**Background**

Quality laboratories measure traces of water in solvents, oils and chemicals every day. A specialist instrument maker, which sells through laboratory dealers, needs a benchtop coulometric Karl Fischer titrator with its own magnetic stirrer. Dealers install and repair it.

**Goals**

- Titrate samples holding 10 µg to 10 mg of water, the largest within 5 minutes.
- Take up 0.1 kg of samples on one filling.
- Stir at a speed set directly by hand, up to at least 900 rpm.
- Show results on a display of at least 3 inches; keys work with gloves and need no more than 7 N.
- End iodine generation at a stop key or a controller fault.
- Let the cell be removed without tools, and be held 120 mm above the stirrer.
- Connect to a PC and two devices by USB, to Ethernet, and to a balance and a printer by RS-232.
- Keep spills off the electrics; they are wiped up without tools.
- Allow repair with hand tools.

**Constraints**

- 1,000 a year.
- At most 330 mm wide, 350 mm deep over the plugs and 350 mm high in the working position. Electrode leads may lie behind.
- At most 4 kg with the cell filled.
- External 12 V, 30 W supply. IEC 61010-1; nothing touchable above 60 V DC.
- 10 to 40 °C, with methanol splashes and vapour.
- The dealers' stock glassware must fit: a 250 ml cell, 70 ± 1.2 mm across, straight-sided from 9 to 74 mm above its base, with NS 19/26, NS 7.5/16 and GL 18 necks; a drying tube NS 14/23; a 25 mm stir bar; electrodes with 4 mm plugs. Filled, it weighs 0.5 kg.
- The cell's support takes 15 N sideways at its top, with the base held down. The speed control takes a 20 N push from above.

## Design

**What the chemistry asks of the current**

One microgram of water uses 10.71 mC, so 10 mg uses 107 C. At 0.4 A that takes 107 / 0.4 = 268 s, or 4.5 minutes. I set the generator at 0.4 A and up to 33 V, which drives full current through a cell of a little under 33 / 0.4 = 82 ohm. At the other end, 10 µg is only 107 mC, so the charge must be measured, not inferred from the setting.

I choose a generator electrode without a diaphragm. It needs one reagent, not two. About 140 ml fills the cell to 46 mm above its base and leaves room for the samples.

**Fitting two units into 330 mm**

The cell needs a stirrer under it, and the operator needs a display and keys. A stirrer 245 mm deep behind a control unit of 296 mm would take 541 mm, against 350 allowed. They therefore stand side by side.

The display is 77 mm wide and the key field 138 mm. Next to each other they need 215 mm, and with the 133 mm stirrer 348 mm, which is too wide. So the display goes above the keys, on a face 137.5 mm long that leans back 30 degrees. The whole is 294 mm wide over the speed roller.

A single housing would put the wet cell over the same enclosure as the main electronics. Two housings keep them apart, and a dealer can exchange the stirrer alone.

Standing free, the stirrer would tip forward under a full push on its roller, and sideways at about 2 N on the rod's top. Two straps of 2 mm stainless under the floors therefore join the units, each with four screws from below. With the control unit held, 15 N at the rod's top puts at most 15 x 283 / 22.1 = 192 MPa into the straps at their screw holes, even without the stirrer's weight to counter it. That is below the yield of stainless 304, about 205 MPa at least. The feet are 6 mm high, which keeps the screw heads 1.5 mm off the bench.

**Turning the bar through five layers**

The magnets lie 10.2 mm below the bar: 1.5 mm of air, 2.5 mm of deck, a 3 mm glass plate, 1 mm for the cell's tray and 2.2 mm of cell floor. Two 10 x 5 mm neodymium magnets sit 20 mm apart in an aluminium carrier, under the ends of the 25 mm bar.

I estimate the bar's drag at 0.6 mN m and its slip torque at 1.6 mN m, a fifth less than without the tray. A NEMA 11 stepper gives about 28 mN m up to 1,050 rpm, so it drives directly. A belt or gear would add wear and no useful torque. The motor's own bearings carry the rotor. The firmware must start it softly, to keep the bar coupled.

**Holding a cell that varies by 2.4 mm**

A closed ring would have to be opened or lifted off over the necks and electrodes. An open fork lets the cell out at the front. A sponge liner all round an open fork would push the cell out, so I use only two pads, 7.5 mm ahead of the cell's middle. They draw the glass back into the throat, which sets a 70 mm cell over the rotor.

Each 6 mm pad is squeezed to 4.2 mm, or 30 %. At 140 kPa for 25 %, that gives 0.168 MPa x 120 mm² = 20 N a pad. On the smallest glass both together give about 23 N. Carrying 0.6 kg (5.9 N) then needs a friction coefficient of 0.26.

Should the pads slip, a raised cell would fall. A catch under its rounded heel would depend on the shape of each heel, so the cell stands on a 1 mm stainless tray, which hangs from the fork behind it and is open to the front. The full 0.6 kg puts 5.9 x 37 / 6 = 36 MPa into the tray's 36 mm wide fold. A 40 mm hole keeps its steel out from between magnets and bar.

**A stand that ends in steel**

The 10 mm stainless rod screws into a socket. Its weakest section is the 6.2 mm thread relief: 15 N x 212 mm / 23.4 mm³ = 136 MPa, and the cell's weight adds 5.9 x 79 / 23.4 = 20 MPa. Together that stays below the yield of stainless 303, about 190 MPa at least.

A plastic deck could creep under a cell left raised. The socket stands on a 2 mm stainless bridge, which also carries the motor, potentiometer and speed board. A 44 mm doubler under the 16 mm socket spreads the pull's 3.5 N m. With half on each side, the bridge sees 1,750 / (44 x 2² / 6) = 60 MPa.

The speed roller would load the potentiometer's bush. Its nut is therefore drawn out into a steel sleeve, which carries the roller's hub. A 20 N push at the roller's end puts 20 x 40.5 = 810 N mm into the bridge's ear, 61 MPa in its 20 x 2 mm section.

**Keeping methanol out**

The outer housings are polypropylene, which stands methanol. It also bonds badly, so the keypad is held by eight studs on a foam seal, and the stirrer's nose cap is welded.

The keypad is one stack: circuit board, 1.5 mm clear polyester plate and embossed foil. The plate is both spacer and display window. Separate moulded keys would leave nine gaps for liquid.

The stirrer's deck is closed over the rotor. Its one hole, for the rod socket, has a raised rim and an O-ring: 2.5 mm of cord in a 2 mm gap. The glass plate lifts by a finger notch, so the deck under it can be wiped.

**Making 1,000 a year**

This volume pays for injection moulds for the housings, roller, side strip and display frame. The housings have drafted walls, and ribs thinner than the walls. The control shell is drawn square to its tilted face, so its openings and bosses need no slides; two rear screw holes lie off that direction and are drilled.

Chassis, bridge, doubler, straps and cell tray are laser-cut stainless, folded where needed. The front plate is laser cut too. The foil is formed warm and trimmed, the foam seals are die cut, and the circuit boards are etched and assembled. The fork is routed from acetal plate. Rod, socket, sleeve and carrier are turned. Motor, potentiometer, display module, sockets, glassware and electrodes are bought.

**Power and leads**

The cell takes up to 33 x 0.4 = 13.2 W and the stirrer 12 x 0.5 = 6 W. That leaves 10.8 W of the 30 for conversion losses, logic, display and USB. The 5 V rail can give 10 W, so USB cannot use all of it while generator and stirrer run flat out. A limiter holds the two USB sockets to 0.8 A together, or 4 W. With converters of 85 %, the generator's loses 2.3 W, logic, display and indicator supply take 3.5 W and USB 4.7 W, which makes 10.5 W.

The supply inlet is 5.5 x 2.5 mm and the stirrer's sockets are 3.5 x 1.35 mm, so their plugs cannot be exchanged. Electrode leads are 700 mm long, to follow the cell's lift. Display and keypad cables are 370 and 400 mm long, so they plug in while the front stands beside its base.

**Building and repair**

Chassis and boards go into the control plinth. The front is plugged in, lowered, pushed onto a tongue and held by two rear screws. In the stirrer, the loaded bridge goes up into the shell, the rod socket is fixed, and four screws from below hold plinth, bridge and shell together. With the plinth off, the speed board is in reach. Roller, rod and glass plate follow. The straps then join both units from below, and the clamp with its tray goes onto the rod. Four of the straps' screws free the stirrer again.

**Check against the brief**

- 10 mg in 5 minutes: 4.5 minutes at full current; the slower approach to the end point is to be tested. Accuracy at 10 µg: to be tested.
- 0.1 kg of samples: met for samples as dense as water, 140 + 100 = 240 ml in the 250 ml cell; lighter solvents fill it sooner and must start on less anolyte, at 0.8 g/ml on 240 - 100 / 0.8 = 115 ml at most, as 250 ml would reach the generator's vent hole. The operating manual must set this filling. Whether the mix then still carries 0.4 A is to be tested.
- 900 rpm: 1,050 rpm from the motor; the bar's coupling is to be tested.
- Display: met, 3.5 inches. Key force: estimated at 4 to 6 N, to be tested with gloves.
- Stop: the key beside start is kept for it, and the firmware must obey it whatever the display shows. Anode switch and current sink are off unless the controller holds them on; to be tested. A hung controller could go on holding them, so a separate watchdog on the analogue board switches both off when the pulses of the controller's main program stay away for 0.5 s; this too is to be tested. A cut-out opens at 85 °C, but the sink's own temperature with a shorted cell is also to be tested. It can then take 33 x 0.4 = 13.2 W, so it needs a heat sink on the chassis, which isn't in the model yet.
- Cell removal without tools: met. Raised 120 mm: met for travel, 145 mm with the fork fully on the rod; the pads' grip is to be tested. Should they slip, the tray keeps the glass from falling.
- Ports: met by the sockets; the links themselves are to be tested.
- Spills: met on the stirrer's deck except at the rod socket, whose O-ring must change (see methanol), to be tested at the keypad's bonded edges and seal, missed at the roller. Its 0.8 mm gap is open, and liquid there falls inside, close to the potentiometer. The roller needs a trough that drains outside. It must be part of the plinth, which goes on after the bridge and can close round the sleeve from below; how tight it is there has to be tried.
- Hand-tool repair: met, though the bonded keypad and the shell with its welded cap are replaced whole.
- Size: met, 294 x 316 x 305 mm, with the depth taken over the electrode and stirrer plugs. Other plugs have at least 60 mm behind their sockets. The leads' loop reaches another 150 mm back.
- Mass: 3.7 kg by estimate, still without the roller's trough and the heat sink; whether it stays within 4 kg with them must be weighed.
- Supply: 12 V met; 30 W not shown, as the sum above leaves only 0.3 W and assumes that the converters reach 85 %, which is to be measured. If they fall short, better ones must go in. Two devices must be shown to run on the 0.8 A that the limiter leaves them.
- 60 V: met, 33 V at most. The rest of IEC 61010-1: to be tested.
- 10 to 40 °C: to be tested; slotted chassis holes let the plinth grow 0.5 mm more than the steel.
- Methanol: to be tested on the ABS roller and side strip, which resist solvents less than the housings. The rod socket's O-ring is FKM, whose common grades swell in methanol; a grade made for it must be specified.
- Glassware: met for 68.8 to 71.2 mm in the fork's 72 mm bore, which holds the cell 51 to 66 mm above its base, on the straight side.
- 15 N on the stand: met by calculation.
- 20 N on the roller: met by calculation. The bridge bears it, but the roller lies 43 mm ahead of the front feet, so a full push would tip the light stirrer if it stood alone. Strapped together and without the cell, the units weigh about 28 N, some 70 mm behind the front feet. That holds 28 x 70 = 1,960 N mm, against 20 x 43 = 860, or 1,170 at the roller's front edge.

Two weak spots remain. The fork is only 15 mm thick and the cell hangs 79 mm from the rod, so it jams if lifted at the cell; it must be moved by its tail. And the whole is light for its tall rod: even with the straps, about 28 x 116 / 288 = 11 N sideways or 28 x 70 / 288 = 7 N forward at the rod's top tips it if nobody holds the base. Both stay open: the fork needs a taller tail round the rod, and the plinths need front feet further forward and a wider stance.

The model below still lacks the roller's trough and the current sink's heat sink, which must be in it before release.

design.py (build123d, millimetres) builds the pieces and their assembly, and ends with product, the parts list, where each made piece names the folder of its shop programs. Its other words: bodies: what moves as one, the first standing still; joins: how the copies of a body hold; joints: a tree, each at 0 in the pose drawn; after: joints that move first; holds_by: the pair that keeps a setting, or hand, or load; stops: copies that meet at the end of a range; cables: drawn only; order: each copy with the way it comes from, and how far; show: about six seconds of the product at work; comes_out: pulls right out; slack: loose by nature, but captive; in_place: wound, tied or threaded where it sits; yearly: how many are made in a year; spec: the ratings, loads, sizes and flows of such a product; turn: leaves its place by turning; drives: what moves each axis; tools: tool points with their payload. Part 1 of 3:

FILE: design.py
"""Coulometric Karl Fischer titrator: control unit, magnetic stirrer, stand and glass cell."""

import functools
from math import cos, hypot, pi, radians, sin, sqrt, tan

from build123d import *


# ---- Both housings: side view in (y, z) from the bench under the nose, x from each housing's middle
LEAN = 30  # the front faces lean back from upright
NOSE = (0, 60)
CHIN_DRAFT = 2
DRAFT = 0.6  # of the tall walls
SEAM_Y = 15.5  # the white chin ends and the grey one begins
SEAM_LEAN = 3
SKIRT_Z = 25  # lower edge of the shells
BASE_Z = 6  # underside of the plinths, with room below for the tie straps and their screws
STEP_Z, STEP_TOP, STEP_BOTTOM = 10.5, 3, 6.5  # the chamfered step: its height, and its inset above and below
PLINTH_FRONT = 57
PLINTH_R = 2
EDGE_R = 1
GAP = 0.2  # between mouldings
BREAK = 0.5  # chamfer on turned edges
RIB = 1.6
BOSS_D, PILOT_D, CLEAR_D = 6.6, 2.4, 3.4  # for 3 mm screws in plastic
FOOT_D, FOOT_NECK = 10, 5
TIE_X, TIE_Y, TIE_L, TIE_W, TIE_T, TIE_BOSS = (-62, -24, 24, 62), (112, 188), 144, 20, 2, 8  # two straps under the floors join the housings; x is the whole unit's

# ---- Control unit
CONTROL_X, CONTROL_W, CONTROL_DEPTH = -76.5, 152, 296
WALL = 3
FACE_L = 137.5
ROOF_SLOPE = 26
DECK_Z, BAND_Z = 125, 112  # the flat top behind the head, and the lower edge of its white band
HEAD_DEPTH = 120  # the tilted head, square to its face
CHANNEL_W, CHANNEL_DEEP = 51, 2.5  # runs down the roof
PRY_U, PRY_W, PRY_DEEP = 21, 8, 2.5  # two slots in the chin
TONGUE_Y, TONGUE_T, TONGUE_LEAD = 10.5, 2.4, 1.4  # the plinth's tongue behind the white chin, and the lead-in on its upper edge
CHIN_RIB_L, CHIN_RIB_LEAD = 15, (4, 2.5)  # the ribs that guide it, and their lead-in's length and rise
CONTROL_PLINTH_W = 136
CONTROL_PLINTH_REAR, REAR_LEAN, SILL_Z = 291, 2.5, 20
CONTROL_FEET = [(x, y) for x in (-53, 53) for y in (72, 275)]
CONTROL_TIES = [(x - CONTROL_X, y) for x in TIE_X[:2] for y in TIE_Y]
SIDE_RIBS, GUSSET_L, CHIN_RIBS = (35, 70, 105), 40, (-55, 0, 55)
LUG_X, LUG_Z, LUG_W, LUG_HOLE_L = (-45, 45), 117.5, 5.6, 8  # screw lugs under the deck

# ---- Keypad and display: u across the face, s up it from the nose
# The keypad is one bonded stack: key board, front plate and foil. It stands on studs and a foam seal.
PLATE_W, PLATE_H, PLATE_T, PLATE_S = 150, 118, 1.5, 67
BOND = 0.1  # adhesive film on each side of the front plate
FOIL_T, FOIL_MARGIN, EMBOSS, KEY_RIM = 0.28, 0.5, 0.35, 1.4  # each key hangs in an embossed rim
PAD_S, PAD_R, PAD_IN, OK_R, PAD_GAP = 34, 20, 9.5, 7.5, 2  # the round cluster
KEY_U, KEY_S, KEY_W, KEY_H = (-60, -38.5, 38.5, 60), 43.5, 18, 10
KEY_ROOM, PAD_ROOM_R, WEB_TIP_R = (19.5, 20), 22, 13  # the front plate's openings are wider than the keys, so that the foil gives easily; four webs part the arrows
KEYS = [(0, PAD_S), *[(u * (PAD_R + PAD_IN) / 2, PAD_S + s * (PAD_R + PAD_IN) / 2) for u, s in ((0, 1), (1, 0), (0, -1), (-1, 0))], *[(u, KEY_S) for u in KEY_U]]
KEY_NAMES = ["ok", "up", "right", "down", "left", "mode", "edit", "stop", "start"]
KEY_TURNS = [90 if name in ("right", "left") else 0 for name in KEY_NAMES]  # each switch lies along its key
BEAD_W, BEAD_S, BEAD_T = 102, 60, 1.8  # the embossed line round the window
WINDOW_W, WINDOW_H, WINDOW_S = 73, 57, 93
SCREEN_W, SCREEN_H, SCREEN_S = 70, 52.5, 94.5
DISPLAY_W, DISPLAY_H, DISPLAY_T, DISPLAY_S = 76.9, 63.9, 3.2, 92.3  # the panel, on a carrier board of the same size
DISPLAY_PLUG_S, TAIL_SOCKET, TAIL_SOCKET_S = 78, (32, 5, 2), 104  # on the carrier's back: its XH header, and the socket of the panel's flat tail
LIP_T, OPENING, OPENING_S = 2.2, (74, 58), 93.5  # the shell's lip, which takes the thrust of the display's gasket
GASKET_T, GASKET_SET = 2, 1.4  # free and squeezed
NEST_PLAY, NEST_DEPTH = 0.3, 7  # the rim that locates the display
BOSS_DEPTH = 10.5  # from the face to the display frame's seat
FRAME_T, FRAME_W, FRAME_H, FRAME_WINDOW = 2, 100, 66, (62, 48)
FRAME_HOLES = [(u, DISPLAY_S + s) for u in (-45.5, 45.5) for s in (-15, 15)]
SWITCH_W, SWITCH_H, SWITCH_TRAVEL = 5.2, 1.5, 0.25  # as high as the front plate is thick, so the two films are the keys' free play
STUDS = [(side * u, s) for side in (-1, 1) for u, s in ((22, 16), (62, 18), (62, 62), (46, 119))]
STUD_D, STUD_L, STUD_HEAD, STUD_HEAD_H, STUD_HOLE = 3, 10, 4.6, 0.5, 3.6  # M3, broached into the key board
STUD_GRIP = 0.08  # by which its knurl is larger than the hole
FRONT_SEAL, FRONT_SEAL_W, FRONT_SEAL_T, FRONT_SEAL_SET = (147, 117), 3, 1.5, 1  # outside, width, and thickness free and in its groove
SPRUE_AT, SPRUE_HOLE = (14, 55), 8  # the key board has a hole over the shell's sprue mark

# ---- Boards: (width, length) and the middle's place; holes and plugs from that middle
BOARD_T, BOARD_R, BOARD_HOLE = 1.6, 2, 3.2
KEY_PLUG_AT, KEY_PLUG_HOLE, KEY_PLUG_SLOT = (44, 28), (36, 10), (39, 4)  # on the face; the shell's hole for the plug, and the front plate's slot for its cropped pins
MAIN_BOARD, MAIN_BOARD_Y = (116, 112), 229.5
MAIN_BOARD_HOLES = [(-53, -50), (53, -50), (-53, 47), (53, 47), (-7, 30)]
MAIN_PLUGS = {"power": (2, -52, 24, 90), "outlet": (3, 52, 24, 90), "keypad": (12, -29, -50, 0), "display": (10, 5, -50, 0), "link": (8, 34, -50, 0)}  # ways, x, y, turn
CELL_BOARD, CELL_BOARD_Y = (116, 80), 125
CELL_BOARD_HOLES = [(x, y) for x in (-53, 53) for y in (-34, 34)]
CELL_PLUGS = {"link": (8, 34, 34, 0), "generator": (2, -8, 34, 0), "indicator": (3, 52, 4, 90)}
SPEED_BOARD, SPEED_BOARD_Y = (70, 44), 121
SPEED_BOARD_HOLES = [(x, y) for x in (-30.5, 30.5) for y in (-17.5, 17.5)]
SPEED_PLUGS = {"power": (2, 16, 17, 0), "motor": (4, 0, -17, 0), "speed": (3, -19, -17, 0)}
XH_PITCH, XH_W, XH_H, XH_MATED = 2.5, 5.75, 7, 9.8  # JST XH
STANDOFF_D, STANDOFF_L = 4.2, 8

# ---- Chassis and rear panel
CHASSIS_T, CHASSIS_R, CHASSIS_Z = 2, 2, 15
CHASSIS_W, CHASSIS_FRONT, CHASSIS_SIDE_Z, CHASSIS_SIDE_REAR = 128, 70, 55, 280
CHASSIS_HOLES = [(x, y) for x in (-40, 40) for y in (78, 265)]
CHASSIS_SLOT = 4.4  # the front holes are slots: the plinth grows 0.5 more than the steel in 20 K
PANEL_Y, PANEL_W, PANEL_TOP_W = 288, 129, 148
BOARD_Z = CHASSIS_Z + STANDOFF_L
SOCKET_FACE_Y = PANEL_Y + 0.5
LAN_X, LAN = -38, (16, 21.3, 13.5)  # RJ45: width, depth, height
USB_A_X, USB_A = -17, (14.5, 17, 15.6)
USB_B_X, USB_B = 2, (12, 16.5, 10.9)
SERIAL_X, SERIAL = (21, 39), (14, 12.8, 13)  # mini-DIN 4
SERIAL_LEG, SERIAL_LEGS = 2.2, [(side * 6.75, 5.5) for side in (-1, 0, 1)]  # across, and back from the mouth
SOCKET_LEGS = [(LAN_X, 3.25, [(-5.71, 10.9), (5.71, 10.9)]), (LAN_X, 1.6, [(-7.75, 13.95), (7.75, 13.95)]), (USB_A_X, 2.3, [(side, back) for side in (-6.57, 6.57) for back in (10.28, 15.96)]),
               (USB_B_X, 2.3, [(-6.02, 10.3), (6.02, 10.3)]), *[(x, SERIAL_LEG, SERIAL_LEGS) for x in SERIAL_X]]
INLET_AT, OUTLET_AT, ROCKER_AT = (-42, 66), (42, 66), (-38, 94)
ELECTRODE_X, ELECTRODE_Z = (-16, 3, 24, 43), 94  # 4 mm sockets, pairs 19 apart
VENTS, VENT_PITCH, VENT_W, VENT_H, VENT_Z = 7, 6.5, 2.5, 24, 64
INLET = dict(pin=2.45, mouth=6.3, flange=13.8, flange_h=2, neck=12, flats=11, long=14, deep=10, nut=14, nut_h=4.3, tag_y=4, tag=(2.2, 0.4, 4.5))  # 5.5 x 2.5
JACK = dict(pin=1.3, mouth=3.9, flange=10.2, flange_h=1.5, neck=8, flats=7.3, long=12, deep=9, nut=10, nut_h=2, tag_y=2.6, tag=(1.6, 0.3, 5))  # 3.5 x 1.35
BANANA_HEAD, BANANA_HEAD_H, BANANA_NECK, BANANA_L, BANANA_TUBE, BANANA_TAB = 11, 2.5, 8, 14, 5.6, 8
BANANA_PLUG_L, JACK_PLUG_L = 24, 26
ROCKER_CUT, ROCKER_DEPTH, ROCKER_TABS = (19.2, 13), 12.5, (0, 7)
ROCKER_EASE = 0.2  # added to the cut-out's length in a panel over 1.5 thick

# ---- Stirrer
STIRRER_X, STIRRER_W, STIRRER_DEPTH = 67.5, 133, 245
STIRRER_WALL, NOSE_WALL = 2.5, 2
NOSE_CAP_FLANGE, NOSE_CAP_SEAT = 1.2, 0.8  # the cap lies flush in a rebate of the left wall
TOP_Z = 76
GLASS_T, GLASS_FRONT = 3, 50
NOTCH_X, NOTCH_R, DISH_Y, DISH_R, DISH_DEEP = -30, 10, 229.5, 8, 3  # a finger gets under the glass here, to lift it off for cleaning
LAND_X, LAND_REAR = 37.5, 135  # the white field beside the glass
STRIP_Z, STRIP_T, STRIP_SUNK = 60.5, 1.5, 1
PEGS, PEG_D, PEG_HOLE, PEG_PROUD, PEG_HEAD = [(y, 6.5) for y in (58, 82, 126)], 2.5, 2.7, 4, 4.5  # on the strip's back, heat-staked inside the wall
ROLLER_Y, ROLLER_Z, ROLLER_R, ROLLER_GAP = 34, 63.5, 15.5, 0.8
ROLLER_X, ROLLER_L, ROLLER_DOME = 36, 33, 2.5
ROLLER_WALL, ROLLER_GRIP = 1.8, 0.1  # the shaft's two halves spring in, and can be spread to set the grip
BEARING_AF, BEARING_L, BEARING_BORE, BEARING_NUT_L = 14, 31, 10, 5.5  # the potentiometer's nut, drawn out into a sleeve that carries the roller
JOURNAL_D = 9.8  # the roller's hub, where it runs in the sleeve's mouth
HUMP_X = 18.5  # the white cowl left of the roller
STIRRER_PLINTH_W, STIRRER_PLINTH_TOP = 127, 29
STIRRER_PLINTH_REAR = 242
STIRRER_FEET = [(x, y) for x in (-35, 49) for y in (77, 225)]
STIRRER_TIES = [(x - STIRRER_X, y) for x in TIE_X[2:] for y in TIE_Y]
TOWERS, TOWER_D = [(x, y) for x in (-48, 48) for y in (96, 205)], 11.5
BRIDGE_Z, BRIDGE_T, BRIDGE_R, BRIDGE_W, BRIDGE_FRONT, BRIDGE_REAR = 49, 2, 2, 122, 57, 239
POT_X, POT_ARM_X, POT_EAR_W, POT_EAR_R = 29, 6, 20, 11.5
POT_D, POT_DEPTH, POT_BUSH, POT_SHAFT, POT_L, POT_SPLINES, POT_SPLINE_L, POT_TAB, POT_LUG, POT_REACH = 16.5, 8.5, 7, 6, 20, 18, 10, 7.8, 5, 17.5
GROMMET_AT, GROMMET_HOLE, GROMMET_BORE, GROMMET_D, GROMMET_LIP = (28, 84), 8, 5, 11, 1.5  # for the potentiometer's wires
JACK_Z, JACK_EAR_W, JACK_EAR_Z, JACK_NOTCH = 35.5, 30, 27, 15
MOTOR_S, MOTOR_L, MOTOR_P, MOTOR_PILOT, MOTOR_D, MOTOR_SL, MOTOR_FRONT, MOTOR_REAR = 28, 32, 23, 22, 5, 20, 6, 8  # NEMA 11
MOTOR_HOLES = [(x, y) for x in (-MOTOR_P / 2, MOTOR_P / 2) for y in (-MOTOR_P / 2, MOTOR_P / 2)]
CARRIER_D, CARRIER_H, CARRIER_HUB_D, CARRIER_HUB_H, CARRIER_Z = 34, 15, 15, 8, 54
CARRIER_BORE, SET_SCREW_Z = MOTOR_D + 0.03, 3
MAGNET_D, MAGNET_H, MAGNET_X, MAGNET_SEAT = 10, 5, 10, 10.2  # bonded, one with north up and one with south

# ---- Stand
CELL_Y, ROD_Y = 75, 154
ROD_D, ROD_L, ROD_CHAMFER = 10, 209, 0.8
ROD_THREAD, ROD_THREAD_L, ROD_RELIEF_D, ROD_RELIEF_L = 8, 12, 6.2, 2.65  # M8
ROD_FLATS, ROD_FLATS_Z, ROD_FLATS_L, ROD_FLATS_R = 8, 11, 8, 5  # for a spanner: across, their middle, length and run-out
SOCKET_D, COLLAR_D, COLLAR_H, COLLAR_GAP = 16, 23, 2, 0.6  # the collar covers the O-ring, and passes through the top plate's hole
SPIGOT_D, SPIGOT_FLATS, SPIGOT_L, SPIGOT_PLAY = 12, 10, 2.5, 0.2  # it pilots the socket in the doubler, and keeps it from turning
SEAL_CORD, SEAL_BORE, GLASS_HOLE = 2.5, 20, 25  # the O-ring lies in a rim on the deck, which keeps spills from the hole
DOUBLER_D, DOUBLER_T, SOCKET_HOLE, SOCKET_SCREW_L = 44, 3, 9, 16  # the doubler spreads a knock on the rod into the bridge
WASHER = (8.4, 16, 1.6)  # ISO 7089 M8
SOCKET_Z = BRIDGE_Z + BRIDGE_T + DOUBLER_T
ROD_Z = TOP_Z + COLLAR_GAP + COLLAR_H
SOCKET_L = ROD_Z - SOCKET_Z
FORK_Z, FORK_T, FORK_W, FORK_TIP, FORK_SHOULDER, FORK_BORE = 128, 15, 80, 15, 16, 72
BLOCK_W, BLOCK_FRONT, BLOCK_REAR, ROD_BORE = 30, 66, 92, 10.1  # the fork's tail
TRAY_T, TRAY_R, TRAY_D, TRAY_HOLE, TRAY_W, TRAY_Y, TRAY_LUG = 1, 1, 56, 40, 36, 37, 15  # it hangs from the fork behind the cell, and carries the cell if the pads slip
TRAY_SCREWS = [(-10, 47), (10, 47)]
LINER_T, LINER_H, LINER_L, LINER_Y = 6, 12, 10, -7.5  # a sponge pad in each jaw grips the glass ahead of its middle, and draws it back into the fork's throat
POCKET_H, POCKET_DEEP, POCKET_FLAT, POCKET_R = 11, 2.4, 3, 5.5  # the pad is pressed in edgewise, between the pocket's round ends
KNOB_D, KNOB_L, KNOB_NECK_D, KNOB_NECK_L, KNOB_FLUTES = 20.5, 15, 13, 11.5, 8
KNOB_THREAD, KNOB_THREAD_L = 5, 12  # M5

# ---- Cell: heights from its tray
VESSEL_R, VESSEL_HEEL, VESSEL_SIDE, VESSEL_TOP, GLASS_WALL = 35, 9, 74, 102, 2.2
FILL = 46
TICKS_ML = (50, 75, 100, 125, 150)
NECK_AT, NECK_TOP, NS19 = (-15, 0), 137, (18.8, 26)  # NS 19/26 ground joint
SIDE_NECK_AT, SIDE_NECK_TOP, NS7 = (14, 8), 134, (7.5, 16)  # NS 7.5/16 ground joint
GENERATOR_TOP, NS14 = 198, (14.5, 23)  # NS 14/23 ground joint
WEDGE = 0.008  # by which a cone is pushed home
GENERATOR_D, GENERATOR_STEM_D, GENERATOR_TIP, GENERATOR_WALL = 17, 16, 16, 1.5
ARM_H, ARM_D, HEAD_FROM, HEAD_D, HEAD_L, NUT_L, CONE_L = 159.5, 11, 9, 15, 21, 6.5, 8
HEAD_SOCKET, NUT_RIBS = 11, 8
MESH_T, CATHODE, CATHODE_GAP, WIRE_D = 0.4, (8, 0.3, 3), 3, 0.6  # the cathode stands just above the anode's mesh
WIRE_X, WIRE_Y, SHEATH_D = -4.5, 2, 3.4  # both wires run in glass sheaths, so that only mesh and plate are wetted
PORT_AT, PORT_LEAN, PORT_THREAD, PORT_BORE, PORT_RISE = (-3, -30, 99.5), 30, 18, 11, 15  # GL 18
CAP_D, CAP_RIM_D, CAP_H, CAP_HOLE, CAP_RIBS = 21.5, 24, 20, 11, 12
SEPTUM_T, SEPTUM_SET = 2.5, 2.1
DRY_D, DRY_BEND_H, DRY_BEND_R, DRY_SLOPE, DRY_WALL = 12.5, 209, 12.5, 42, 1.2
BULB_R, BULB_FROM, LEG_D, LEG_L, STOPPER_D, STOPPER_L = 13, 12, 15.5, 54, 17, 4
BEAD_D, BEAD_OUT, BULB_LAYERS, WOOL_L = 2.8, 0.3, (-1.4, 1.5, 4.3, 6.8), 4
INDICATOR_D, INDICATOR_STEM_D, INDICATOR_TIP, INDICATOR_HEAD = 6.3, 5.8, 22, (9.5, 167, 192)
BOOT_D, BOOT_L, PIN_L = 5, 12, 7
BAR_D, BAR_L = 7, 25
LEAD_D = 2.6

UP = (Align.CENTER, Align.CENTER, Align.MIN)
DOWN = (Align.CENTER, Align.CENTER, Align.MAX)
SLOPE = tan(radians(DRAFT))
PLATE_Z = BOARD_T + BOND
FOIL_Z = PLATE_Z + PLATE_T + BOND
DISPLAY_Z = -LIP_T - GASKET_SET
POCKET_X = FORK_BORE / 2 + POCKET_DEEP
LINER_X = (POCKET_X + sqrt(VESSEL_R**2 - LINER_Y**2)) / 2  # each pad is drawn at its free thickness, midway between the glass and its pocket's floor
CATHODE_H = GENERATOR_TIP + MESH_T + CATHODE_GAP
APEX = (FACE_L * sin(radians(LEAN)), NOSE[1] + FACE_L * cos(radians(LEAN)))
ON_FACE = Location((0, *NOSE), (90 - LEAN, 0, 0))  # the control shell is drawn square to its face
UPRIGHT = ON_FACE.inverse()
SHELL_SIDE = Plane(UPRIGHT * Plane.YZ.location)
ON_NOSE_CAP = Plane.YZ.offset((TOP_Z - SKIRT_Z) * SLOPE - STIRRER_W / 2)
ON_PORT = Location(PORT_AT, (PORT_LEAN, 0, 0))
BEND_END = (-DRY_BEND_R * (1 + sin(radians(DRY_SLOPE))), DRY_BEND_H + DRY_BEND_R * cos(radians(DRY_SLOPE)))
ON_LEG = Location((BEND_END[0], 0, BEND_END[1]), (0, -90 - DRY_SLOPE, 0)) * Pos(0, 0, BULB_FROM)  # the bulb's middle, z down the leg


# ---- Lines of the side view: each is a point and a heading, and an inset moves it to its left
def line(point, angle, inset=0):
    a = radians(angle)
    return point[0] - inset * sin(a), point[1] + inset * cos(a), a


def level(z):
    return line((0, z), 0)


def plumb(y, z=0, lean=0):
    return line((y, z), 90 + lean)


def face(inset=0):
    return line(NOSE, 270 - LEAN, inset)


def chin(inset=0):
    return line(NOSE, -LEAN - CHIN_DRAFT, inset)


def roof(inset=0):
    return line(APEX, 180 - ROOF_SLOPE, inset)


def head_back(inset=0):
    return line(NOSE, 90 - LEAN, inset - HEAD_DEPTH)


def corner(a, b):
    t = ((b[0] - a[0]) * sin(b[2]) - (b[1] - a[1]) * cos(b[2])) / sin(b[2] - a[2])
    return a[0] + t * cos(a[2]), a[1] + t * sin(a[2])


def seam(shift=0):
    return plumb(SEAM_Y + shift, corner(chin(), plumb(SEAM_Y))[1], SEAM_LEAN)


def outline(plane, points):
    """A closed sketch through the points."""
    with BuildSketch(plane) as sketch:
        with BuildLine():
            Polyline(*points, close=True)
        make_face()
    return sketch.sketch


def bounded(plane, *lines):
    """A closed sketch whose sides lie on the lines, taken in turn."""
    return outline(plane, [corner(a, b) for a, b in zip(lines, (*lines[1:], lines[0]))])


def both_sides(plane, half):
    """A sketch that is the same left and right, from its right half."""
    return outline(plane, [*half, *[(-x, y) for x, y in reversed(half)]])


def turned(points, plane=Plane.XY):
    """A solid of revolution about the plane's normal, from (radius, height) points."""
    with BuildPart() as part:
        revolve(outline(Plane(plane.origin, plane.x_dir, -plane.y_dir), points), Axis(plane.origin, plane.z_dir))
    return part.part


def drafted(d, start, end):
    """A pin or boss along z, d across at its free end and wider by the draft at its root."""
    return turned([(0, start), (d / 2 + abs(end - start) * SLOPE, start), (d / 2, end), (0, end)])


# ---- Control unit
def head_taper(inset):
    """The room between the control shell's side walls, which open away from the face."""
    return both_sides(Plane.XZ, [(CONTROL_W / 2 - inset - 20 * SLOPE, 20), (CONTROL_W / 2 - inset + 340 * SLOPE, -340)])


def roof_channel(inset):
    """The channel's cross-section at the apex; with an inset, its bulge inside the roof."""
    half, deep = CHANNEL_W / 2 + inset * tan(radians(22.5)), CHANNEL_DEEP + inset
    return both_sides(Plane(UPRIGHT * Location((0, *APEX), (90 - ROOF_SLOPE, 0, 0))), [(half, -deep), (half + deep + 2, 2)])


def control_body(inset):
    """The head and deck as a solid; with the wall as inset, the room inside."""
    under = (seam(), level(-20), plumb(CONTROL_DEPTH + 20)) if inset else (level(SKIRT_Z), head_back(), level(BAND_Z), plumb(CONTROL_DEPTH))
    with BuildPart() as channel:
        extrude(roof_channel(inset), 140, both=True)
        extrude(bounded(SHELL_SIDE, level(DECK_Z - inset), plumb(250), level(250), plumb(0)), CONTROL_W, both=True, mode=Mode.INTERSECT)
    with BuildPart() as body:
        extrude(bounded(SHELL_SIDE, chin(inset), *under, level(DECK_Z - inset), roof(inset), face(inset)), CONTROL_W, both=True)
        extrude(head_taper(inset), 300, both=True, mode=Mode.INTERSECT)
        if not inset:
            sides = [e for f in body.faces() if abs(f.normal_at().X) > 0.9 for e in f.edges()]
            fillet([e for e in sides if (ON_FACE * Pos(e.center())).position.Z > DECK_Z - 1 or e.center().Z > -1], EDGE_R)
        add(channel.part, mode=Mode.SUBTRACT)
    return body.part


def front_seal_outline(play=0):
    """The seal; with play to each side, its groove."""
    w, h = FRONT_SEAL
    with BuildSketch() as ring:
        with Locations((0, PLATE_S)):
            RectangleRounded(w + 2 * play, h + 2 * play, FRONT_SEAL_W + 1 + play)
            RectangleRounded(w - 2 * (FRONT_SEAL_W + play), h - 2 * (FRONT_SEAL_W + play), 1 - play, mode=Mode.SUBTRACT)
    return ring.sketch


@functools.cache
def control_moulding():
    lug_rear = PANEL_Y - CHASSIS_T
    lug_under = LUG_Z - LUG_W / 2
    nest_w, nest_h = DISPLAY_W + 2 * NEST_PLAY, DISPLAY_H + 2 * NEST_PLAY
    lug_deep = (UPRIGHT * Pos(0, lug_rear, lug_under)).position.Z
    with BuildPart() as lug:
        extrude(bounded(SHELL_SIDE, level(lug_under), plumb(lug_rear), level(DECK_Z - 1), line((lug_rear - 9, lug_under), 180 - ROOF_SLOPE)), LUG_W, both=True)
        extrude(both_sides(Plane.XZ, [(LUG_W / 2 + rise * SLOPE, lug_deep + rise) for rise in (-5, 50)]), 300, both=True, mode=Mode.INTERSECT)
    with BuildPart() as shell:
        add(control_body(0))
        add(control_body(WALL), mode=Mode.SUBTRACT)
        with Locations(*FRAME_HOLES):
            add(drafted(BOSS_D, -WALL + 0.5, -BOSS_DEPTH))
        with BuildSketch(Plane.XY.offset(-WALL + 0.5)):
            with Locations((0, DISPLAY_S)):
                RectangleRounded(nest_w + 2 * RIB, nest_h + 2 * RIB, RIB + 0.5)
        extrude(amount=WALL - 0.5 - NEST_DEPTH, taper=1)
        with BuildSketch(Plane.XY.offset(-LIP_T)):
            with Locations((0, DISPLAY_S)):
                RectangleRounded(nest_w, nest_h, 0.5)
        extrude(amount=-NEST_DEPTH, taper=-3, mode=Mode.SUBTRACT)
        for side in (-1, 1):  # gussets between face and side walls
            for s in SIDE_RIBS:
                with BuildSketch(Plane.XY.offset(-WALL + 0.5)):
                    with Locations((side * (CONTROL_W / 2 - 4.5), s)):
                        Rectangle(6, RIB + 0.3)
                with BuildSketch(Plane.XY.offset(-GUSSET_L)):
                    with Locations((side * (CONTROL_W / 2 - 2.5), s)):
                        Rectangle(2, RIB - 0.6)
                loft(ruled=True)
        for u in CHIN_RIBS:  # with the chin they form a slot for the plinth's tongue
            low, (lead, rise) = WALL + TONGUE_T + 2 * GAP, CHIN_RIB_LEAD
            rows = ((0.5 - WALL, RIB / 2, low - 0.4, low + 8), (-CHIN_RIB_L, RIB / 2 - 0.2, low - 0.2, low + rise + 2), (-CHIN_RIB_L - lead, RIB / 2 - 0.26, low - 0.2 + rise, low + rise + 1))
            loft([both_sides(Plane((u, 0, z)), [(half, near), (half, far)]) for z, half, near, far in rows], ruled=True)
        with Locations(*[(x, 0) for x in LUG_X]):
            add(lug.part)
        with BuildSketch():
            with Locations((0, OPENING_S)):
                RectangleRounded(*OPENING, 1)
            with Locations(KEY_PLUG_AT):
                RectangleRounded(*KEY_PLUG_HOLE, 1)
            with Locations(*STUDS):
                Circle(STUD_HOLE / 2)
        extrude(amount=-WALL, mode=Mode.SUBTRACT)
        extrude(front_seal_outline(GAP), -FRONT_SEAL_SET, mode=Mode.SUBTRACT)
        with Locations(*FRAME_HOLES):
            add(drafted(PILOT_D - 0.2, -BOSS_DEPTH, 0), mode=Mode.SUBTRACT)
        for u in (-PRY_U, PRY_U):
            extrude(bounded(SHELL_SIDE.offset(u), chin(-1), seam(1), chin(WALL + 0.5), seam(-PRY_DEEP)), PRY_W / 2, both=True, mode=Mode.SUBTRACT)
    return shell.part


def make_control_shell():
    with BuildPart() as shell:
        add(control_moulding())
        with Locations(*[UPRIGHT * Location((x, PANEL_Y - CHASSIS_T, LUG_Z), (90, 0, 0)) for x in LUG_X]):
            Cylinder(PILOT_D / 2, LUG_HOLE_L, align=UP, mode=Mode.SUBTRACT)
    return shell.part


def tub(width, rear, top, rear_lean):
    """A plinth's outside: the chamfered step, and walls that widen upward."""
    rise, half = top - STEP_Z, width / 2
    with BuildPart() as walls:
        extrude(both_sides(Plane.XZ, [(half, STEP_Z), (half + rise * SLOPE, top)]), 320, both=True)
        extrude(bounded(Plane.YZ, level(STEP_Z), plumb(rear, STEP_Z, -rear_lean), level(top), plumb(PLINTH_FRONT, STEP_Z, DRAFT)), width, both=True, mode=Mode.INTERSECT)
        fillet([e for e in walls.edges() if abs(e.tangent_at(0).Z) > 0.9], PLINTH_R)
    with BuildPart() as outside:
        extrude(both_sides(Plane.XZ, [(half - STEP_BOTTOM, BASE_Z), (half - STEP_TOP, STEP_Z)]), 320, both=True)
        extrude(outline(Plane.YZ, [(PLINTH_FRONT + STEP_BOTTOM, BASE_Z), (rear - STEP_BOTTOM, BASE_Z), (rear - STEP_TOP, STEP_Z), (PLINTH_FRONT + STEP_TOP, STEP_Z)]), width, both=True, mode=Mode.INTERSECT)
        fillet([e for e in outside.edges() if abs(e.tangent_at(0).Z) > 0.5], PLINTH_R)
        add(walls.part)
    return outside.part


def tub_room(width, rear, wall, sill=None):
    """The room in a plinth; above a sill it is open to the rear."""
    floor, knee, top = BASE_Z + wall, STEP_Z + wall + 1, 160
    half, low, lean = width / 2 - wall, STEP_BOTTOM + 1.5 - wall, (top - knee) * SLOPE
    front, back = PLINTH_FRONT + wall, rear - wall
    behind = [(back + 0.3, sill), (back + 60, sill), (back + 60, top)] if sill else [(back + lean, top)]
    with BuildPart() as room:
        extrude(both_sides(Plane.XZ, [(half - low, floor), (half, knee), (half + lean, top)]), 400, both=True)
        extrude(outline(Plane.YZ, [(front - lean, top), (front, knee), (front + low, floor), (back - low, floor), (back, knee), *behind]), width, both=True, mode=Mode.INTERSECT)
    return room.part


def floor_rib(a, b, wall, top):
    """A rib on a plinth's floor from a to b."""
    long = hypot(b[0] - a[0], b[1] - a[1])
    with BuildPart() as rib:
        with BuildSketch(Plane(((a[0] + b[0]) / 2, (a[1] + b[1]) / 2, BASE_Z + wall - 0.5), (b[0] - a[0], b[1] - a[1], 0), (0, 0, 1))):
            Rectangle(long, RIB)
        extrude(amount=top - BASE_Z - wall + 0.5, taper=1)
    return rib.part


def make_tie_strap():
    with BuildPart() as strap:
        with BuildSketch():
            RectangleRounded(TIE_L, TIE_W, 3)
            with Locations(*[(x, 0) for x in TIE_X]):
                Circle(CLEAR_D / 2, mode=Mode.SUBTRACT)
        extrude(amount=TIE_T)
    return strap.part


def tongue_top():
    """The level face that leads the tongue in under the shell's ribs."""
    return level(corner(seam(TONGUE_Y - SEAM_Y), chin(WALL + GAP + TONGUE_T))[1] - TONGUE_LEAD)


@functools.cache
def make_control_plinth():
    rear = plumb(CONTROL_PLINTH_REAR, STEP_Z, -REAR_LEAN)
    tongue = WALL + GAP
    with BuildPart() as rim:  # the grey chin, and the flange that closes the gap to the shell's side walls
        extrude(bounded(Plane.YZ, seam(GAP), chin(), level(SKIRT_Z), head_back(), level(BAND_Z), rear, level(BAND_Z + WALL), head_back(WALL), level(SKIRT_Z + WALL),
                        chin(WALL), seam(GAP + WALL), chin(tongue + TONGUE_T), tongue_top(), seam(TONGUE_Y - SEAM_Y), chin(tongue)), CONTROL_W, both=True)
        extrude(ON_FACE * head_taper(WALL + GAP), 300, both=True, mode=Mode.INTERSECT)
    (left, front), _, _, (right, back) = CHASSIS_HOLES
    with BuildPart() as plinth:
        add(tub(CONTROL_PLINTH_W, CONTROL_PLINTH_REAR, BAND_Z + WALL, REAR_LEAN))
        extrude(bounded(Plane.YZ, level(SKIRT_Z + WALL), head_back(WALL), level(200), plumb(0)), CONTROL_W, both=True, mode=Mode.SUBTRACT)
        add(rim.part)
        add(tub_room(CONTROL_PLINTH_W, CONTROL_PLINTH_REAR, WALL, SILL_Z), mode=Mode.SUBTRACT)
        with Locations(*CHASSIS_HOLES):
            add(drafted(BOSS_D, BASE_Z + 1, CHASSIS_Z))
        with Locations(*CONTROL_TIES):
            add(drafted(BOSS_D, BASE_Z + 1, BASE_Z + TIE_BOSS))
        for x in (left, right):
            add(floor_rib((x, front), (x, back), WALL, CHASSIS_Z - 3))
        for k in range(5):
            y = front + k * (back - front) / 4
            add(floor_rib((left, y), (right, y), WALL, CHASSIS_Z - 3.5))
        with Locations(*[(x, y, CHASSIS_Z) for x, y in CHASSIS_HOLES]):
            Cylinder(PILOT_D / 2, 7, align=DOWN, mode=Mode.SUBTRACT)
        with Locations(*[(x, y, BASE_Z) for x, y in CONTROL_TIES]):
            Cylinder(PILOT_D / 2, TIE_BOSS - 1, align=UP, mode=Mode.SUBTRACT)
        with Locations(*[(x, y, BASE_Z) for x, y in CONTROL_FEET]):
            Cylinder(FOOT_NECK / 2, WALL, align=UP, mode=Mode.SUBTRACT)
    return plinth.part


def key_shapes(inset):
    """The nine keys' outlines."""
    with BuildSketch() as keys:
        with Locations((0, PAD_S)):
            Circle(PAD_R - inset)
            Circle(PAD_IN + inset, mode=Mode.SUBTRACT)
            for angle in (45, -45):
                Rectangle(3 * PAD_R, PAD_GAP + 2 * inset, rotation=angle, mode=Mode.SUBTRACT)
            Circle(OK_R - inset)
        with Locations(*[(u, KEY_S) for u in KEY_U]):
            RectangleRounded(KEY_W - 2 * inset, KEY_H - 2 * inset, max(1.5 - inset, 0.7))
    return keys.sketch


def key_rooms():
    """The front plate's openings under the keys."""
    with BuildSketch() as rooms:
        with Locations((0, PAD_S)):
            Circle(PAD_ROOM_R)
            with PolarLocations(PAD_ROOM_R, 4, start_angle=45):
                SlotOverall(2 * (PAD_ROOM_R - WEB_TIP_R), PAD_GAP, mode=Mode.SUBTRACT)
        with Locations(*[(u, KEY_S) for u in KEY_U]):
            RectangleRounded(*KEY_ROOM, 1.5)
    return rooms.sketch


def plate_blank():
    with BuildSketch() as blank:
        with Locations((0, PLATE_S)):
            RectangleRounded(PLATE_W, PLATE_H, 1)
        add(key_rooms(), mode=Mode.SUBTRACT)
        with Locations(*STUDS):
            Circle(STUD_HEAD / 2 + 2 * GAP, mode=Mode.SUBTRACT)
        with Locations(KEY_PLUG_AT):
            SlotOverall(*KEY_PLUG_SLOT, mode=Mode.SUBTRACT)
    return blank.sketch


def make_front_plate():
    with BuildPart() as plate:
        extrude(plate_blank(), PLATE_T)
    return plate.part


def make_front_seal():
    with BuildPart() as seal:
        extrude(front_seal_outline(), FRONT_SEAL_T)
    return seal.part


def embossing(inset, z):
    """The keys' rims and the bead round the window, standing on z."""
    half, top = BEAD_W / 2, PLATE_S + PLATE_H / 2 - 2
    with BuildSketch() as bead:
        with Locations((0, BEAD_S + PLATE_H / 2)):
            RectangleRounded(BEAD_W + BEAD_T - 2 * inset, PLATE_H + BEAD_T - 2 * inset, 3 - inset)
            RectangleRounded(BEAD_W - BEAD_T + 2 * inset, PLATE_H - BEAD_T + 2 * inset, 3 - BEAD_T + inset, mode=Mode.SUBTRACT)
        with Locations((0, top - inset)):
            Rectangle(4 * half, PLATE_H, align=(Align.CENTER, Align.MIN), mode=Mode.SUBTRACT)
    with BuildPart() as raised:
        extrude(Pos(0, 0, z) * key_shapes(inset), EMBOSS, taper=40)
        extrude(Pos(0, 0, z + EMBOSS) * key_shapes(KEY_RIM - inset - EMBOSS * tan(radians(40))), -EMBOSS, taper=40, mode=Mode.SUBTRACT)
        extrude(Pos(0, 0, z) * bead.sketch, EMBOSS, taper=40)
    return raised.part


def foil_blank():
    with BuildSketch() as blank:
        with Locations((0, PLATE_S)):
            RectangleRounded(PLATE_W - 2 * FOIL_MARGIN, PLATE_H - 2 * FOIL_MARGIN, 1)
        with Locations((0, WINDOW_S)):
            RectangleRounded(WINDOW_W, WINDOW_H, 1, mode=Mode.SUBTRACT)  # the clear field is cut out
    return blank.sketch


@functools.cache
def make_keypad_foil():
    with BuildPart() as foil:
        extrude(foil_blank(), FOIL_T)
        add(embossing(0, FOIL_T))
        add(embossing(FOIL_T / 2, 0), mode=Mode.SUBTRACT)
    return foil.part


def make_display():
    with BuildPart() as display:
        with Locations((0, DISPLAY_S)):
            Box(DISPLAY_W, DISPLAY_H, DISPLAY_T + BOARD_T, align=DOWN)
        with Locations((0, SCREEN_S)):
            Box(SCREEN_W, SCREEN_H, 1, align=DOWN, mode=Mode.SUBTRACT)
        with Locations((0, TAIL_SOCKET_S, -DISPLAY_T - BOARD_T)):
            Box(*TAIL_SOCKET, align=DOWN)
    return display.part


def make_screen():
    with BuildPart() as screen:
        with Locations((0, SCREEN_S)):
            Box(SCREEN_W, SCREEN_H, 1, align=DOWN)
    return screen.part


def make_display_gasket():
    with BuildPart() as gasket:
        with BuildSketch():
            with Locations((0, DISPLAY_S)):
                RectangleRounded(DISPLAY_W, DISPLAY_H, 1)
            with Locations((0, SCREEN_S)):
                RectangleRounded(SCREEN_W + 0.6, SCREEN_H + 0.6, 0.5, mode=Mode.SUBTRACT)
        extrude(amount=GASKET_T)
    return gasket.part


def make_display_frame():
    seat = BOSS_DEPTH + DISPLAY_Z - DISPLAY_T - BOARD_T
    with BuildPart() as frame:
        with BuildSketch():
            with Locations((0, DISPLAY_S)):
                RectangleRounded(FRAME_W, FRAME_H, 4)
        extrude(amount=-FRAME_T, taper=2)
        with BuildSketch():  # the rim that bears on the display's back
            with Locations((0, DISPLAY_S)):
                RectangleRounded(DISPLAY_W - 1, DISPLAY_H - 1, 3)
        extrude(amount=seat, taper=2)
        with BuildSketch(Plane.XY.offset(seat)):
            with Locations((0, DISPLAY_S)):
                RectangleRounded(DISPLAY_W - 1 - 2 * RIB, DISPLAY_H - 1 - 2 * RIB, 1.5)
        extrude(amount=-seat, taper=2, mode=Mode.SUBTRACT)
        with BuildSketch():
            with Locations(*FRAME_HOLES):
                Circle(CLEAR_D / 2)
            with Locations((0, DISPLAY_S)):
                RectangleRounded(*FRAME_WINDOW, 4)
        extrude(amount=-FRAME_T, mode=Mode.SUBTRACT)
    return frame.part


def bare_board(size, holes):
    with BuildPart() as board:
        with BuildSketch():
            RectangleRounded(*size, BOARD_R)
            with Locations(*holes):
                Circle(BOARD_HOLE / 2, mode=Mode.SUBTRACT)
        extrude(amount=BOARD_T)
    return board.part


def make_key_board():
    with BuildPart() as board:
        with BuildSketch():
            RectangleRounded(PLATE_W, PLATE_H, BOARD_R)
            with Locations((0, -PLATE_S)):
                with Locations((0, WINDOW_S)):
                    RectangleRounded(WINDOW_W, WINDOW_H, 1, mode=Mode.SUBTRACT)
                with Locations(*STUDS):
                    Circle(STUD_D / 2, mode=Mode.SUBTRACT)
                with Locations(SPRUE_AT):
                    Circle(SPRUE_HOLE / 2, mode=Mode.SUBTRACT)
        extrude(amount=BOARD_T)
    return board.part


def make_main_board():
    with BuildPart() as board:
        add(bare_board(MAIN_BOARD, MAIN_BOARD_HOLES))
        for x, d, places in SOCKET_LEGS:
            with Locations(*[(x + side, SOCKET_FACE_Y - MAIN_BOARD_Y - back) for side, back in places]):
                Cylinder(d / 2, BOARD_T, align=UP, mode=Mode.SUBTRACT)
    return board.part


def make_cell_board():
    return bare_board(CELL_BOARD, CELL_BOARD_HOLES)


def make_speed_board():
    return bare_board(SPEED_BOARD, SPEED_BOARD_HOLES)


STANDOFFS = [*[(x, MAIN_BOARD_Y + y) for x, y in MAIN_BOARD_HOLES], *[(x, CELL_BOARD_Y + y) for x, y in CELL_BOARD_HOLES]]
CHASSIS_FLAT = CHASSIS_W - 2 * (CHASSIS_T + CHASSIS_R)


def bend_sketch(plane, centre, radius, thick, way):
    """The quarter ring of a bend about centre, in the quadrant that way points to."""
    with BuildSketch(plane) as bend:
        with Locations(centre):
            Circle(radius + thick)
            Circle(radius, mode=Mode.SUBTRACT)
            Rectangle(20, 20, align=tuple(Align.MIN if w > 0 else Align.MAX for w in way), mode=Mode.INTERSECT)
    return bend.sketch


def jack_hole(jack):
    with BuildSketch() as hole:
        Circle(jack["neck"] / 2 + 0.1)
        Rectangle(20, jack["flats"] + 0.2, mode=Mode.INTERSECT)
    return hole.sketch


def chassis_floor():
    with BuildSketch() as floor:
        with Locations((0, CHASSIS_FRONT)):
            Rectangle(CHASSIS_FLAT, PANEL_Y - CHASSIS_T - CHASSIS_R - CHASSIS_FRONT, align=(Align.CENTER, Align.MIN))
        with Locations(*CHASSIS_HOLES[::2]):
            SlotOverall(CHASSIS_SLOT, CLEAR_D, rotation=90, mode=Mode.SUBTRACT)
        with Locations(*CHASSIS_HOLES[1::2]):
            Circle(CLEAR_D / 2, mode=Mode.SUBTRACT)
        with Locations(*STANDOFFS):
            Circle(STANDOFF_D / 2, mode=Mode.SUBTRACT)
    return floor.sketch


def chassis_side():
    """In (y, z)."""
    with BuildSketch() as side:
        add(outline(Plane.XY, [(CHASSIS_FRONT, CHASSIS_Z + CHASSIS_T + CHASSIS_R), (CHASSIS_SIDE_REAR, CHASSIS_Z + CHASSIS_T + CHASSIS_R), (CHASSIS_SIDE_REAR, CHASSIS_SIDE_Z), (CHASSIS_FRONT, CHASSIS_SIDE_Z)]))
        fillet(side.vertices().group_by(Axis.Y)[-1], 6)
    return side.sketch


def rear_panel():
    """In (x, z)."""
    root, top, ear, board = CHASSIS_Z + CHASSIS_T + CHASSIS_R, DECK_Z - WALL - 0.4, BAND_Z + WALL + 0.4, BOARD_Z + BOARD_T
    with BuildSketch() as panel:
        add(both_sides(Plane.XY, [(CHASSIS_FLAT / 2, root), (CHASSIS_FLAT / 2, root + 1.5), (PANEL_W / 2, root + 1.5), (PANEL_W / 2 + 1, ear), (PANEL_TOP_W / 2, ear), (PANEL_TOP_W / 2, top)]))
        for x, (wide, _, high) in ((LAN_X, LAN), (USB_A_X, USB_A), (USB_B_X, USB_B), *[(x, SERIAL) for x in SERIAL_X]):
            with Locations((x, board + high / 2)):
                RectangleRounded(wide + 1, high + 1, 0.6, mode=Mode.SUBTRACT)
        with Locations(INLET_AT):
            add(jack_hole(INLET), mode=Mode.SUBTRACT)
        with Locations(OUTLET_AT):
            add(jack_hole(JACK), mode=Mode.SUBTRACT)
        with Locations(ROCKER_AT):
            Rectangle(ROCKER_CUT[0] + ROCKER_EASE, ROCKER_CUT[1], mode=Mode.SUBTRACT)
        with Locations(*[(x, ELECTRODE_Z) for x in ELECTRODE_X]):
            Circle(BANANA_NECK / 2 + 0.1, mode=Mode.SUBTRACT)
        with Locations(*[(x, LUG_Z) for x in LUG_X]):
            Circle(CLEAR_D / 2, mode=Mode.SUBTRACT)
        with Locations((0, VENT_Z)):
            with GridLocations(VENT_PITCH, 0, VENTS, 1):
                SlotOverall(VENT_H, VENT_W, rotation=90, mode=Mode.SUBTRACT)
    return panel.sketch


def make_chassis():
    root = CHASSIS_Z + CHASSIS_T + CHASSIS_R
    with BuildPart() as chassis:
        extrude(Pos(0, 0, CHASSIS_Z) * chassis_floor(), CHASSIS_T, dir=(0, 0, 1))
        extrude(bend_sketch(Plane.YZ, (PANEL_Y - CHASSIS_T - CHASSIS_R, root), CHASSIS_R, CHASSIS_T, (1, -1)), CHASSIS_FLAT / 2, both=True)
        extrude(Plane.XZ.offset(-PANEL_Y) * rear_panel(), CHASSIS_T, dir=(0, -1, 0))
        for side in (-1, 1):
            extrude(bend_sketch(Plane.XZ.offset(-CHASSIS_FRONT), (side * CHASSIS_FLAT / 2, root), CHASSIS_R, CHASSIS_T, (side, -1)), CHASSIS_SIDE_REAR - CHASSIS_FRONT, dir=(0, 1, 0))
            extrude(Plane.YZ.offset(side * CHASSIS_W / 2) * chassis_side(), CHASSIS_T, dir=(-side, 0, 0))
    return chassis.part


# ---- Stirrer
def stirrer_taper(inset):
    return both_sides(Plane.XZ, [(STIRRER_W / 2 - inset - (z - SKIRT_Z) * SLOPE, z) for z in (0, 100)])


def glass_outline(inset):
    """The top plate's seat; the glass lies inside it by the inset."""
    half = STIRRER_W / 2 - (TOP_Z - SKIRT_Z) * SLOPE - STIRRER_WALL - inset
    front, rear = GLASS_FRONT + inset, STIRRER_DEPTH - 1 - STIRRER_WALL - inset
    with BuildSketch() as glass:
        add(outline(Plane.XY, [(-half, front), (LAND_X - inset, front), (LAND_X - inset, LAND_REAR + inset), (half, LAND_REAR + inset), (half, rear), (-half, rear)]))
        fillet(glass.vertices(), 3)
    return glass.sketch


def along_roller(x):
    return Plane((x, ROLLER_Y, ROLLER_Z), (0, 1, 0), (1, 0, 0))


def stirrer_room():
    w, deck = STIRRER_WALL, TOP_Z - GLASS_T - STIRRER_WALL
    with BuildPart() as room:
        extrude(bounded(Plane.YZ, plumb(SEAM_Y), level(1), plumb(STIRRER_DEPTH - w, SKIRT_Z, 1), level(TOP_Z - w)), STIRRER_W, both=True)
        extrude(stirrer_taper(w), 300, both=True, mode=Mode.INTERSECT)
        extrude(outline(Plane.XY.offset(deck), [(-STIRRER_W, GLASS_FRONT - w), (LAND_X + w, GLASS_FRONT - w), (LAND_X + w, LAND_REAR - w), (STIRRER_W, LAND_REAR - w), (STIRRER_W, 300), (-STIRRER_W, 300)]),
                10, dir=(0, 0, 1), mode=Mode.SUBTRACT)
        add(turned([(0, HUMP_X + w), (ROLLER_R - w, HUMP_X + w), (ROLLER_R - w, ROLLER_X + 1), (0, ROLLER_X + 1)], along_roller(0)))
    return room.part


def nose_outline(plane, inset):
    """The nose's section inside a wall of that thickness."""
    return bounded(plane, chin(inset), plumb(SEAM_Y + max(NOSE_WALL - inset, 0)), level(TOP_Z - inset), face(inset))


def nose_room():
    """The nose is hollowed by a core from the left; a cap closes the core's way through the wall."""
    start, end = -STIRRER_W / 2 - 1, STIRRER_W / 2 - STIRRER_WALL - 0.6
    with BuildPart() as room:
        loft([nose_outline(Plane.YZ.offset(x), w) for x, w in ((start, NOSE_WALL), (end, NOSE_WALL + (end - start) * SLOPE))], ruled=True)
        extrude(nose_outline(ON_NOSE_CAP.offset(NOSE_CAP_FLANGE), NOSE_WALL - NOSE_CAP_SEAT), NOSE_CAP_FLANGE + 1, dir=(-1, 0, 0))
    return room.part


def make_nose_cap():
    with BuildPart() as cap:
        extrude(nose_outline(Plane.XY, NOSE_WALL - NOSE_CAP_SEAT + GAP / 2), NOSE_CAP_FLANGE, dir=(0, 0, 1))
        with BuildSketch():
            add(nose_outline(Plane.XY, NOSE_WALL))
            offset(amount=-GAP / 2)
        extrude(amount=NOSE_WALL, dir=(0, 0, 1))
    return cap.part


def dish(wall):
    """The finger's dish in the deck; with the wall, its bulge underneath."""
    r, deep = DISH_R + wall * tan(radians(22.5)), DISH_DEEP + wall
    return turned([(0, -deep), (r - DISH_DEEP, -deep), (r, -wall), (0, -wall)])


def roller_well():
    """The opening through the top and the right wall."""
    return turned([(0, ROLLER_X - ROLLER_GAP), (ROLLER_R + ROLLER_GAP, ROLLER_X - ROLLER_GAP), (ROLLER_R + ROLLER_GAP + 0.8, 110), (0, 110)], along_roller(0))


ON_STRIP = Plane((STIRRER_W / 2 - (STRIP_Z - SKIRT_Z) * SLOPE - STRIP_SUNK, 0, STRIP_Z), (0, 1, 0), (cos(radians(DRAFT)), 0, sin(radians(DRAFT))))


def peg_holes():
    with BuildPart() as holes:
        with BuildSketch(ON_STRIP):
            with Locations(*PEGS):
                Circle(PEG_HOLE / 2)
        extrude(amount=STIRRER_WALL, both=True)
    return holes.part


@functools.cache
def make_stirrer_shell():
    deck = TOP_Z - GLASS_T
    with BuildPart() as shell:
        extrude(bounded(Plane.YZ, chin(), level(SKIRT_Z), plumb(STIRRER_DEPTH, SKIRT_Z, 1), level(TOP_Z), face()), STIRRER_W, both=True)
        extrude(stirrer_taper(0), 300, both=True, mode=Mode.INTERSECT)
        fillet([e for e in shell.edges() if e.center().Z > NOSE[1] + 1 or e.center().Y > STIRRER_DEPTH - 2 and e.center().Z > SKIRT_Z + 1], EDGE_R)
        add(turned([(0, HUMP_X), (ROLLER_R - 1, HUMP_X), (ROLLER_R, HUMP_X + 1), (ROLLER_R, ROLLER_X), (0, ROLLER_X)], along_roller(0)))
        add(stirrer_room(), mode=Mode.SUBTRACT)
        add(nose_room(), mode=Mode.SUBTRACT)
        extrude(Pos(0, 0, deck) * glass_outline(0), GLASS_T, dir=(0, 0, 1), mode=Mode.SUBTRACT)
        add(roller_well(), mode=Mode.SUBTRACT)
        extrude(outline(ON_STRIP, [(ROLLER_Y, 0), (LAND_REAR + GAP, 0), (LAND_REAR + 2 * GAP, 20), (ROLLER_Y, 20)]), 3, dir=ON_STRIP.z_dir, mode=Mode.SUBTRACT)
        add(peg_holes(), mode=Mode.SUBTRACT)
        for x, y in TOWERS:
            ceiling = (TOP_Z if x > LAND_X and y < LAND_REAR else deck) - STIRRER_WALL
            with Locations((x, y)):
                add(drafted(BOSS_D, ceiling + 0.5, BRIDGE_Z + BRIDGE_T))
                add(drafted(PILOT_D - 0.3, BRIDGE_Z + BRIDGE_T, ceiling), mode=Mode.SUBTRACT)
        with Locations((NOTCH_X, DISH_Y, deck)):
            add(dish(STIRRER_WALL))
            add(dish(0), mode=Mode.SUBTRACT)
        for y in (ROD_Y - 14, ROD_Y + 28, ROD_Y + 60):  # ribs under the deck
            with BuildSketch(Plane((0, y, deck - STIRRER_WALL + 0.5), (1, 0, 0), (0, 0, -1))):
                Rectangle(STIRRER_W - 4, RIB)
            extrude(amount=6, taper=1)
        with Locations((0, ROD_Y, deck)):
            bore, lean = SEAL_BORE / 2, GLASS_T * SLOPE
            add(turned([(bore - lean / 2, 0), (bore + RIB + lean, 0), (bore + RIB, GLASS_T), (bore + lean / 2 + 0.3, GLASS_T), (bore + lean / 2, GLASS_T - 0.5)]))
            Cylinder(SOCKET_D / 2 + GAP, STIRRER_WALL, align=DOWN, mode=Mode.SUBTRACT)
        extrude(both_sides(Plane.XZ.offset(-STIRRER_DEPTH), [(JACK_NOTCH / 2 + 1, SKIRT_Z - 1), (JACK_NOTCH / 2, JACK_Z + JACK_NOTCH / 2)]), 4, both=True, mode=Mode.SUBTRACT)
    return shell.part


def tower(inset):
    """A screw tower of the stirrer's plinth; with the wall as inset, the well that the screw goes up."""
    r, top = TOWER_D / 2 - inset, BRIDGE_Z - inset * 1.25
    return turned([(0, BASE_Z + (not inset)), (r + 1, BASE_Z + (not inset)), (r, top), (0, top)])

@functools.cache
def make_stirrer_plinth():
    w = STIRRER_WALL
    (left, front), _, _, (right, back) = TOWERS
    with BuildPart() as plinth:
        add(tub(STIRRER_PLINTH_W, STIRRER_PLINTH_REAR, STIRRER_PLINTH_TOP, DRAFT))
        extrude(bounded(Plane.YZ, seam(1.5 * GAP), chin(), level(SKIRT_Z), plumb(PLINTH_FRONT + 4), level(STIRRER_PLINTH_TOP - 1), chin(w)), STIRRER_PLINTH_W / 2, both=True)
        add(tub_room(STIRRER_PLINTH_W, STIRRER_PLINTH_REAR, w), mode=Mode.SUBTRACT)
        with Locations(*TOWERS):
            add(tower(0))
        with Locations(*STIRRER_TIES):
            add(drafted(BOSS_D, BASE_Z + 1, BASE_Z + TIE_BOSS))
        for x in (left, right):
            add(floor_rib((x, front), (x, back), w, STEP_Z + 1))
        for k in range(3):
            y = front + k * (back - front) / 2
            add(floor_rib((left, y), (right, y), w, STEP_Z))
        with Locations(*TOWERS):
            add(tower(2), mode=Mode.SUBTRACT)
        with Locations(*[(x, y, BRIDGE_Z) for x, y in TOWERS]):
            Cylinder(CLEAR_D / 2, w, align=DOWN, mode=Mode.SUBTRACT)
        with Locations(*[(x, y, BASE_Z) for x, y in STIRRER_TIES]):
            Cylinder(PILOT_D / 2, TIE_BOSS - 1, align=UP, mode=Mode.SUBTRACT)
        with Locations(*[(x, y, BASE_Z) for x, y in STIRRER_FEET]):
            Cylinder(FOOT_NECK / 2, w, align=UP, mode=Mode.SUBTRACT)
    return plinth.part


def make_top_plate():
    with BuildPart() as plate:
        with BuildSketch():
            add(glass_outline(0.8))
            with Locations((0, ROD_Y)):
                Circle(GLASS_HOLE / 2, mode=Mode.SUBTRACT)
            with Locations((NOTCH_X, DISH_Y + NOTCH_R)):
                Circle(NOTCH_R, mode=Mode.SUBTRACT)
        extrude(amount=GLASS_T)
    return plate.part


def strip_outline():
    """In (y, height above the strip's lower edge)."""
    with BuildSketch() as strip:
        add(outline(Plane.XY, [(ROLLER_Y + 12, GAP), (LAND_REAR, GAP), (LAND_REAR, TOP_Z - STRIP_Z), (ROLLER_Y + 12, TOP_Z - STRIP_Z)]))
        with Locations((ROLLER_Y, ROLLER_Z - STRIP_Z)):
            Circle(ROLLER_R + ROLLER_GAP + GAP, mode=Mode.SUBTRACT)
    return strip.sketch


def make_side_strip(staked=True):
    wall = STIRRER_WALL - STRIP_SUNK
    with BuildPart() as strip:
        extrude(strip_outline(), STRIP_T, dir=(0, 0, 1))
        with Locations(*PEGS):
            Cylinder(PEG_D / 2, wall, align=DOWN)
        with Locations(*[(y, z, -wall) for y, z in PEGS]):
            if staked:
                Cylinder(PEG_HEAD / 2, PEG_PROUD * (PEG_D / PEG_HEAD) ** 2, align=DOWN)
            else:
                Cone(PEG_D / 2 - PEG_PROUD * SLOPE, PEG_D / 2, PEG_PROUD, align=DOWN)
    return strip.part


def roller_room():
    """The ring-shaped room between hub and rim; beyond the journal three ribs part it."""
    hub, journal, rim, deep = POT_SHAFT / 2 + 1.6, JOURNAL_D / 2, ROLLER_R - ROLLER_WALL, ROLLER_L - 1.3
    mouth = POT_X + BRIDGE_T + BEARING_L - ROLLER_X
    with BuildPart() as room:
        add(turned([(0, 0), (rim, 0), (rim - 1.5 * deep * SLOPE, deep), (journal + 0.1, deep + 1.5), (journal, mouth), (hub, 1), (0, 1)]))
        for angle in (30, 150, 270):
            extrude(both_sides(Plane.YZ.rotated((0, 0, angle)), [(0.6, mouth + 1), (0.6 + (ROLLER_L - mouth) * SLOPE, ROLLER_L + 1)]), ROLLER_R,
                    dir=(cos(radians(angle)), sin(radians(angle)), 0), mode=Mode.SUBTRACT)
    return room.part


def knurled_bore(z, grip):
    r = (POT_SHAFT - grip) / 2
    with BuildSketch(Plane.XY.offset(z)) as bore:
        Circle(r)
        with PolarLocations(r, POT_SPLINES, start_angle=180 / POT_SPLINES):
            Polygon((0.05, -0.21 - grip / 2), (0.05, 0.21 + grip / 2), (-0.2, 0.08 + grip / 2), (-0.2, -0.08 - grip / 2), align=None, mode=Mode.SUBTRACT)
    return bore.sketch
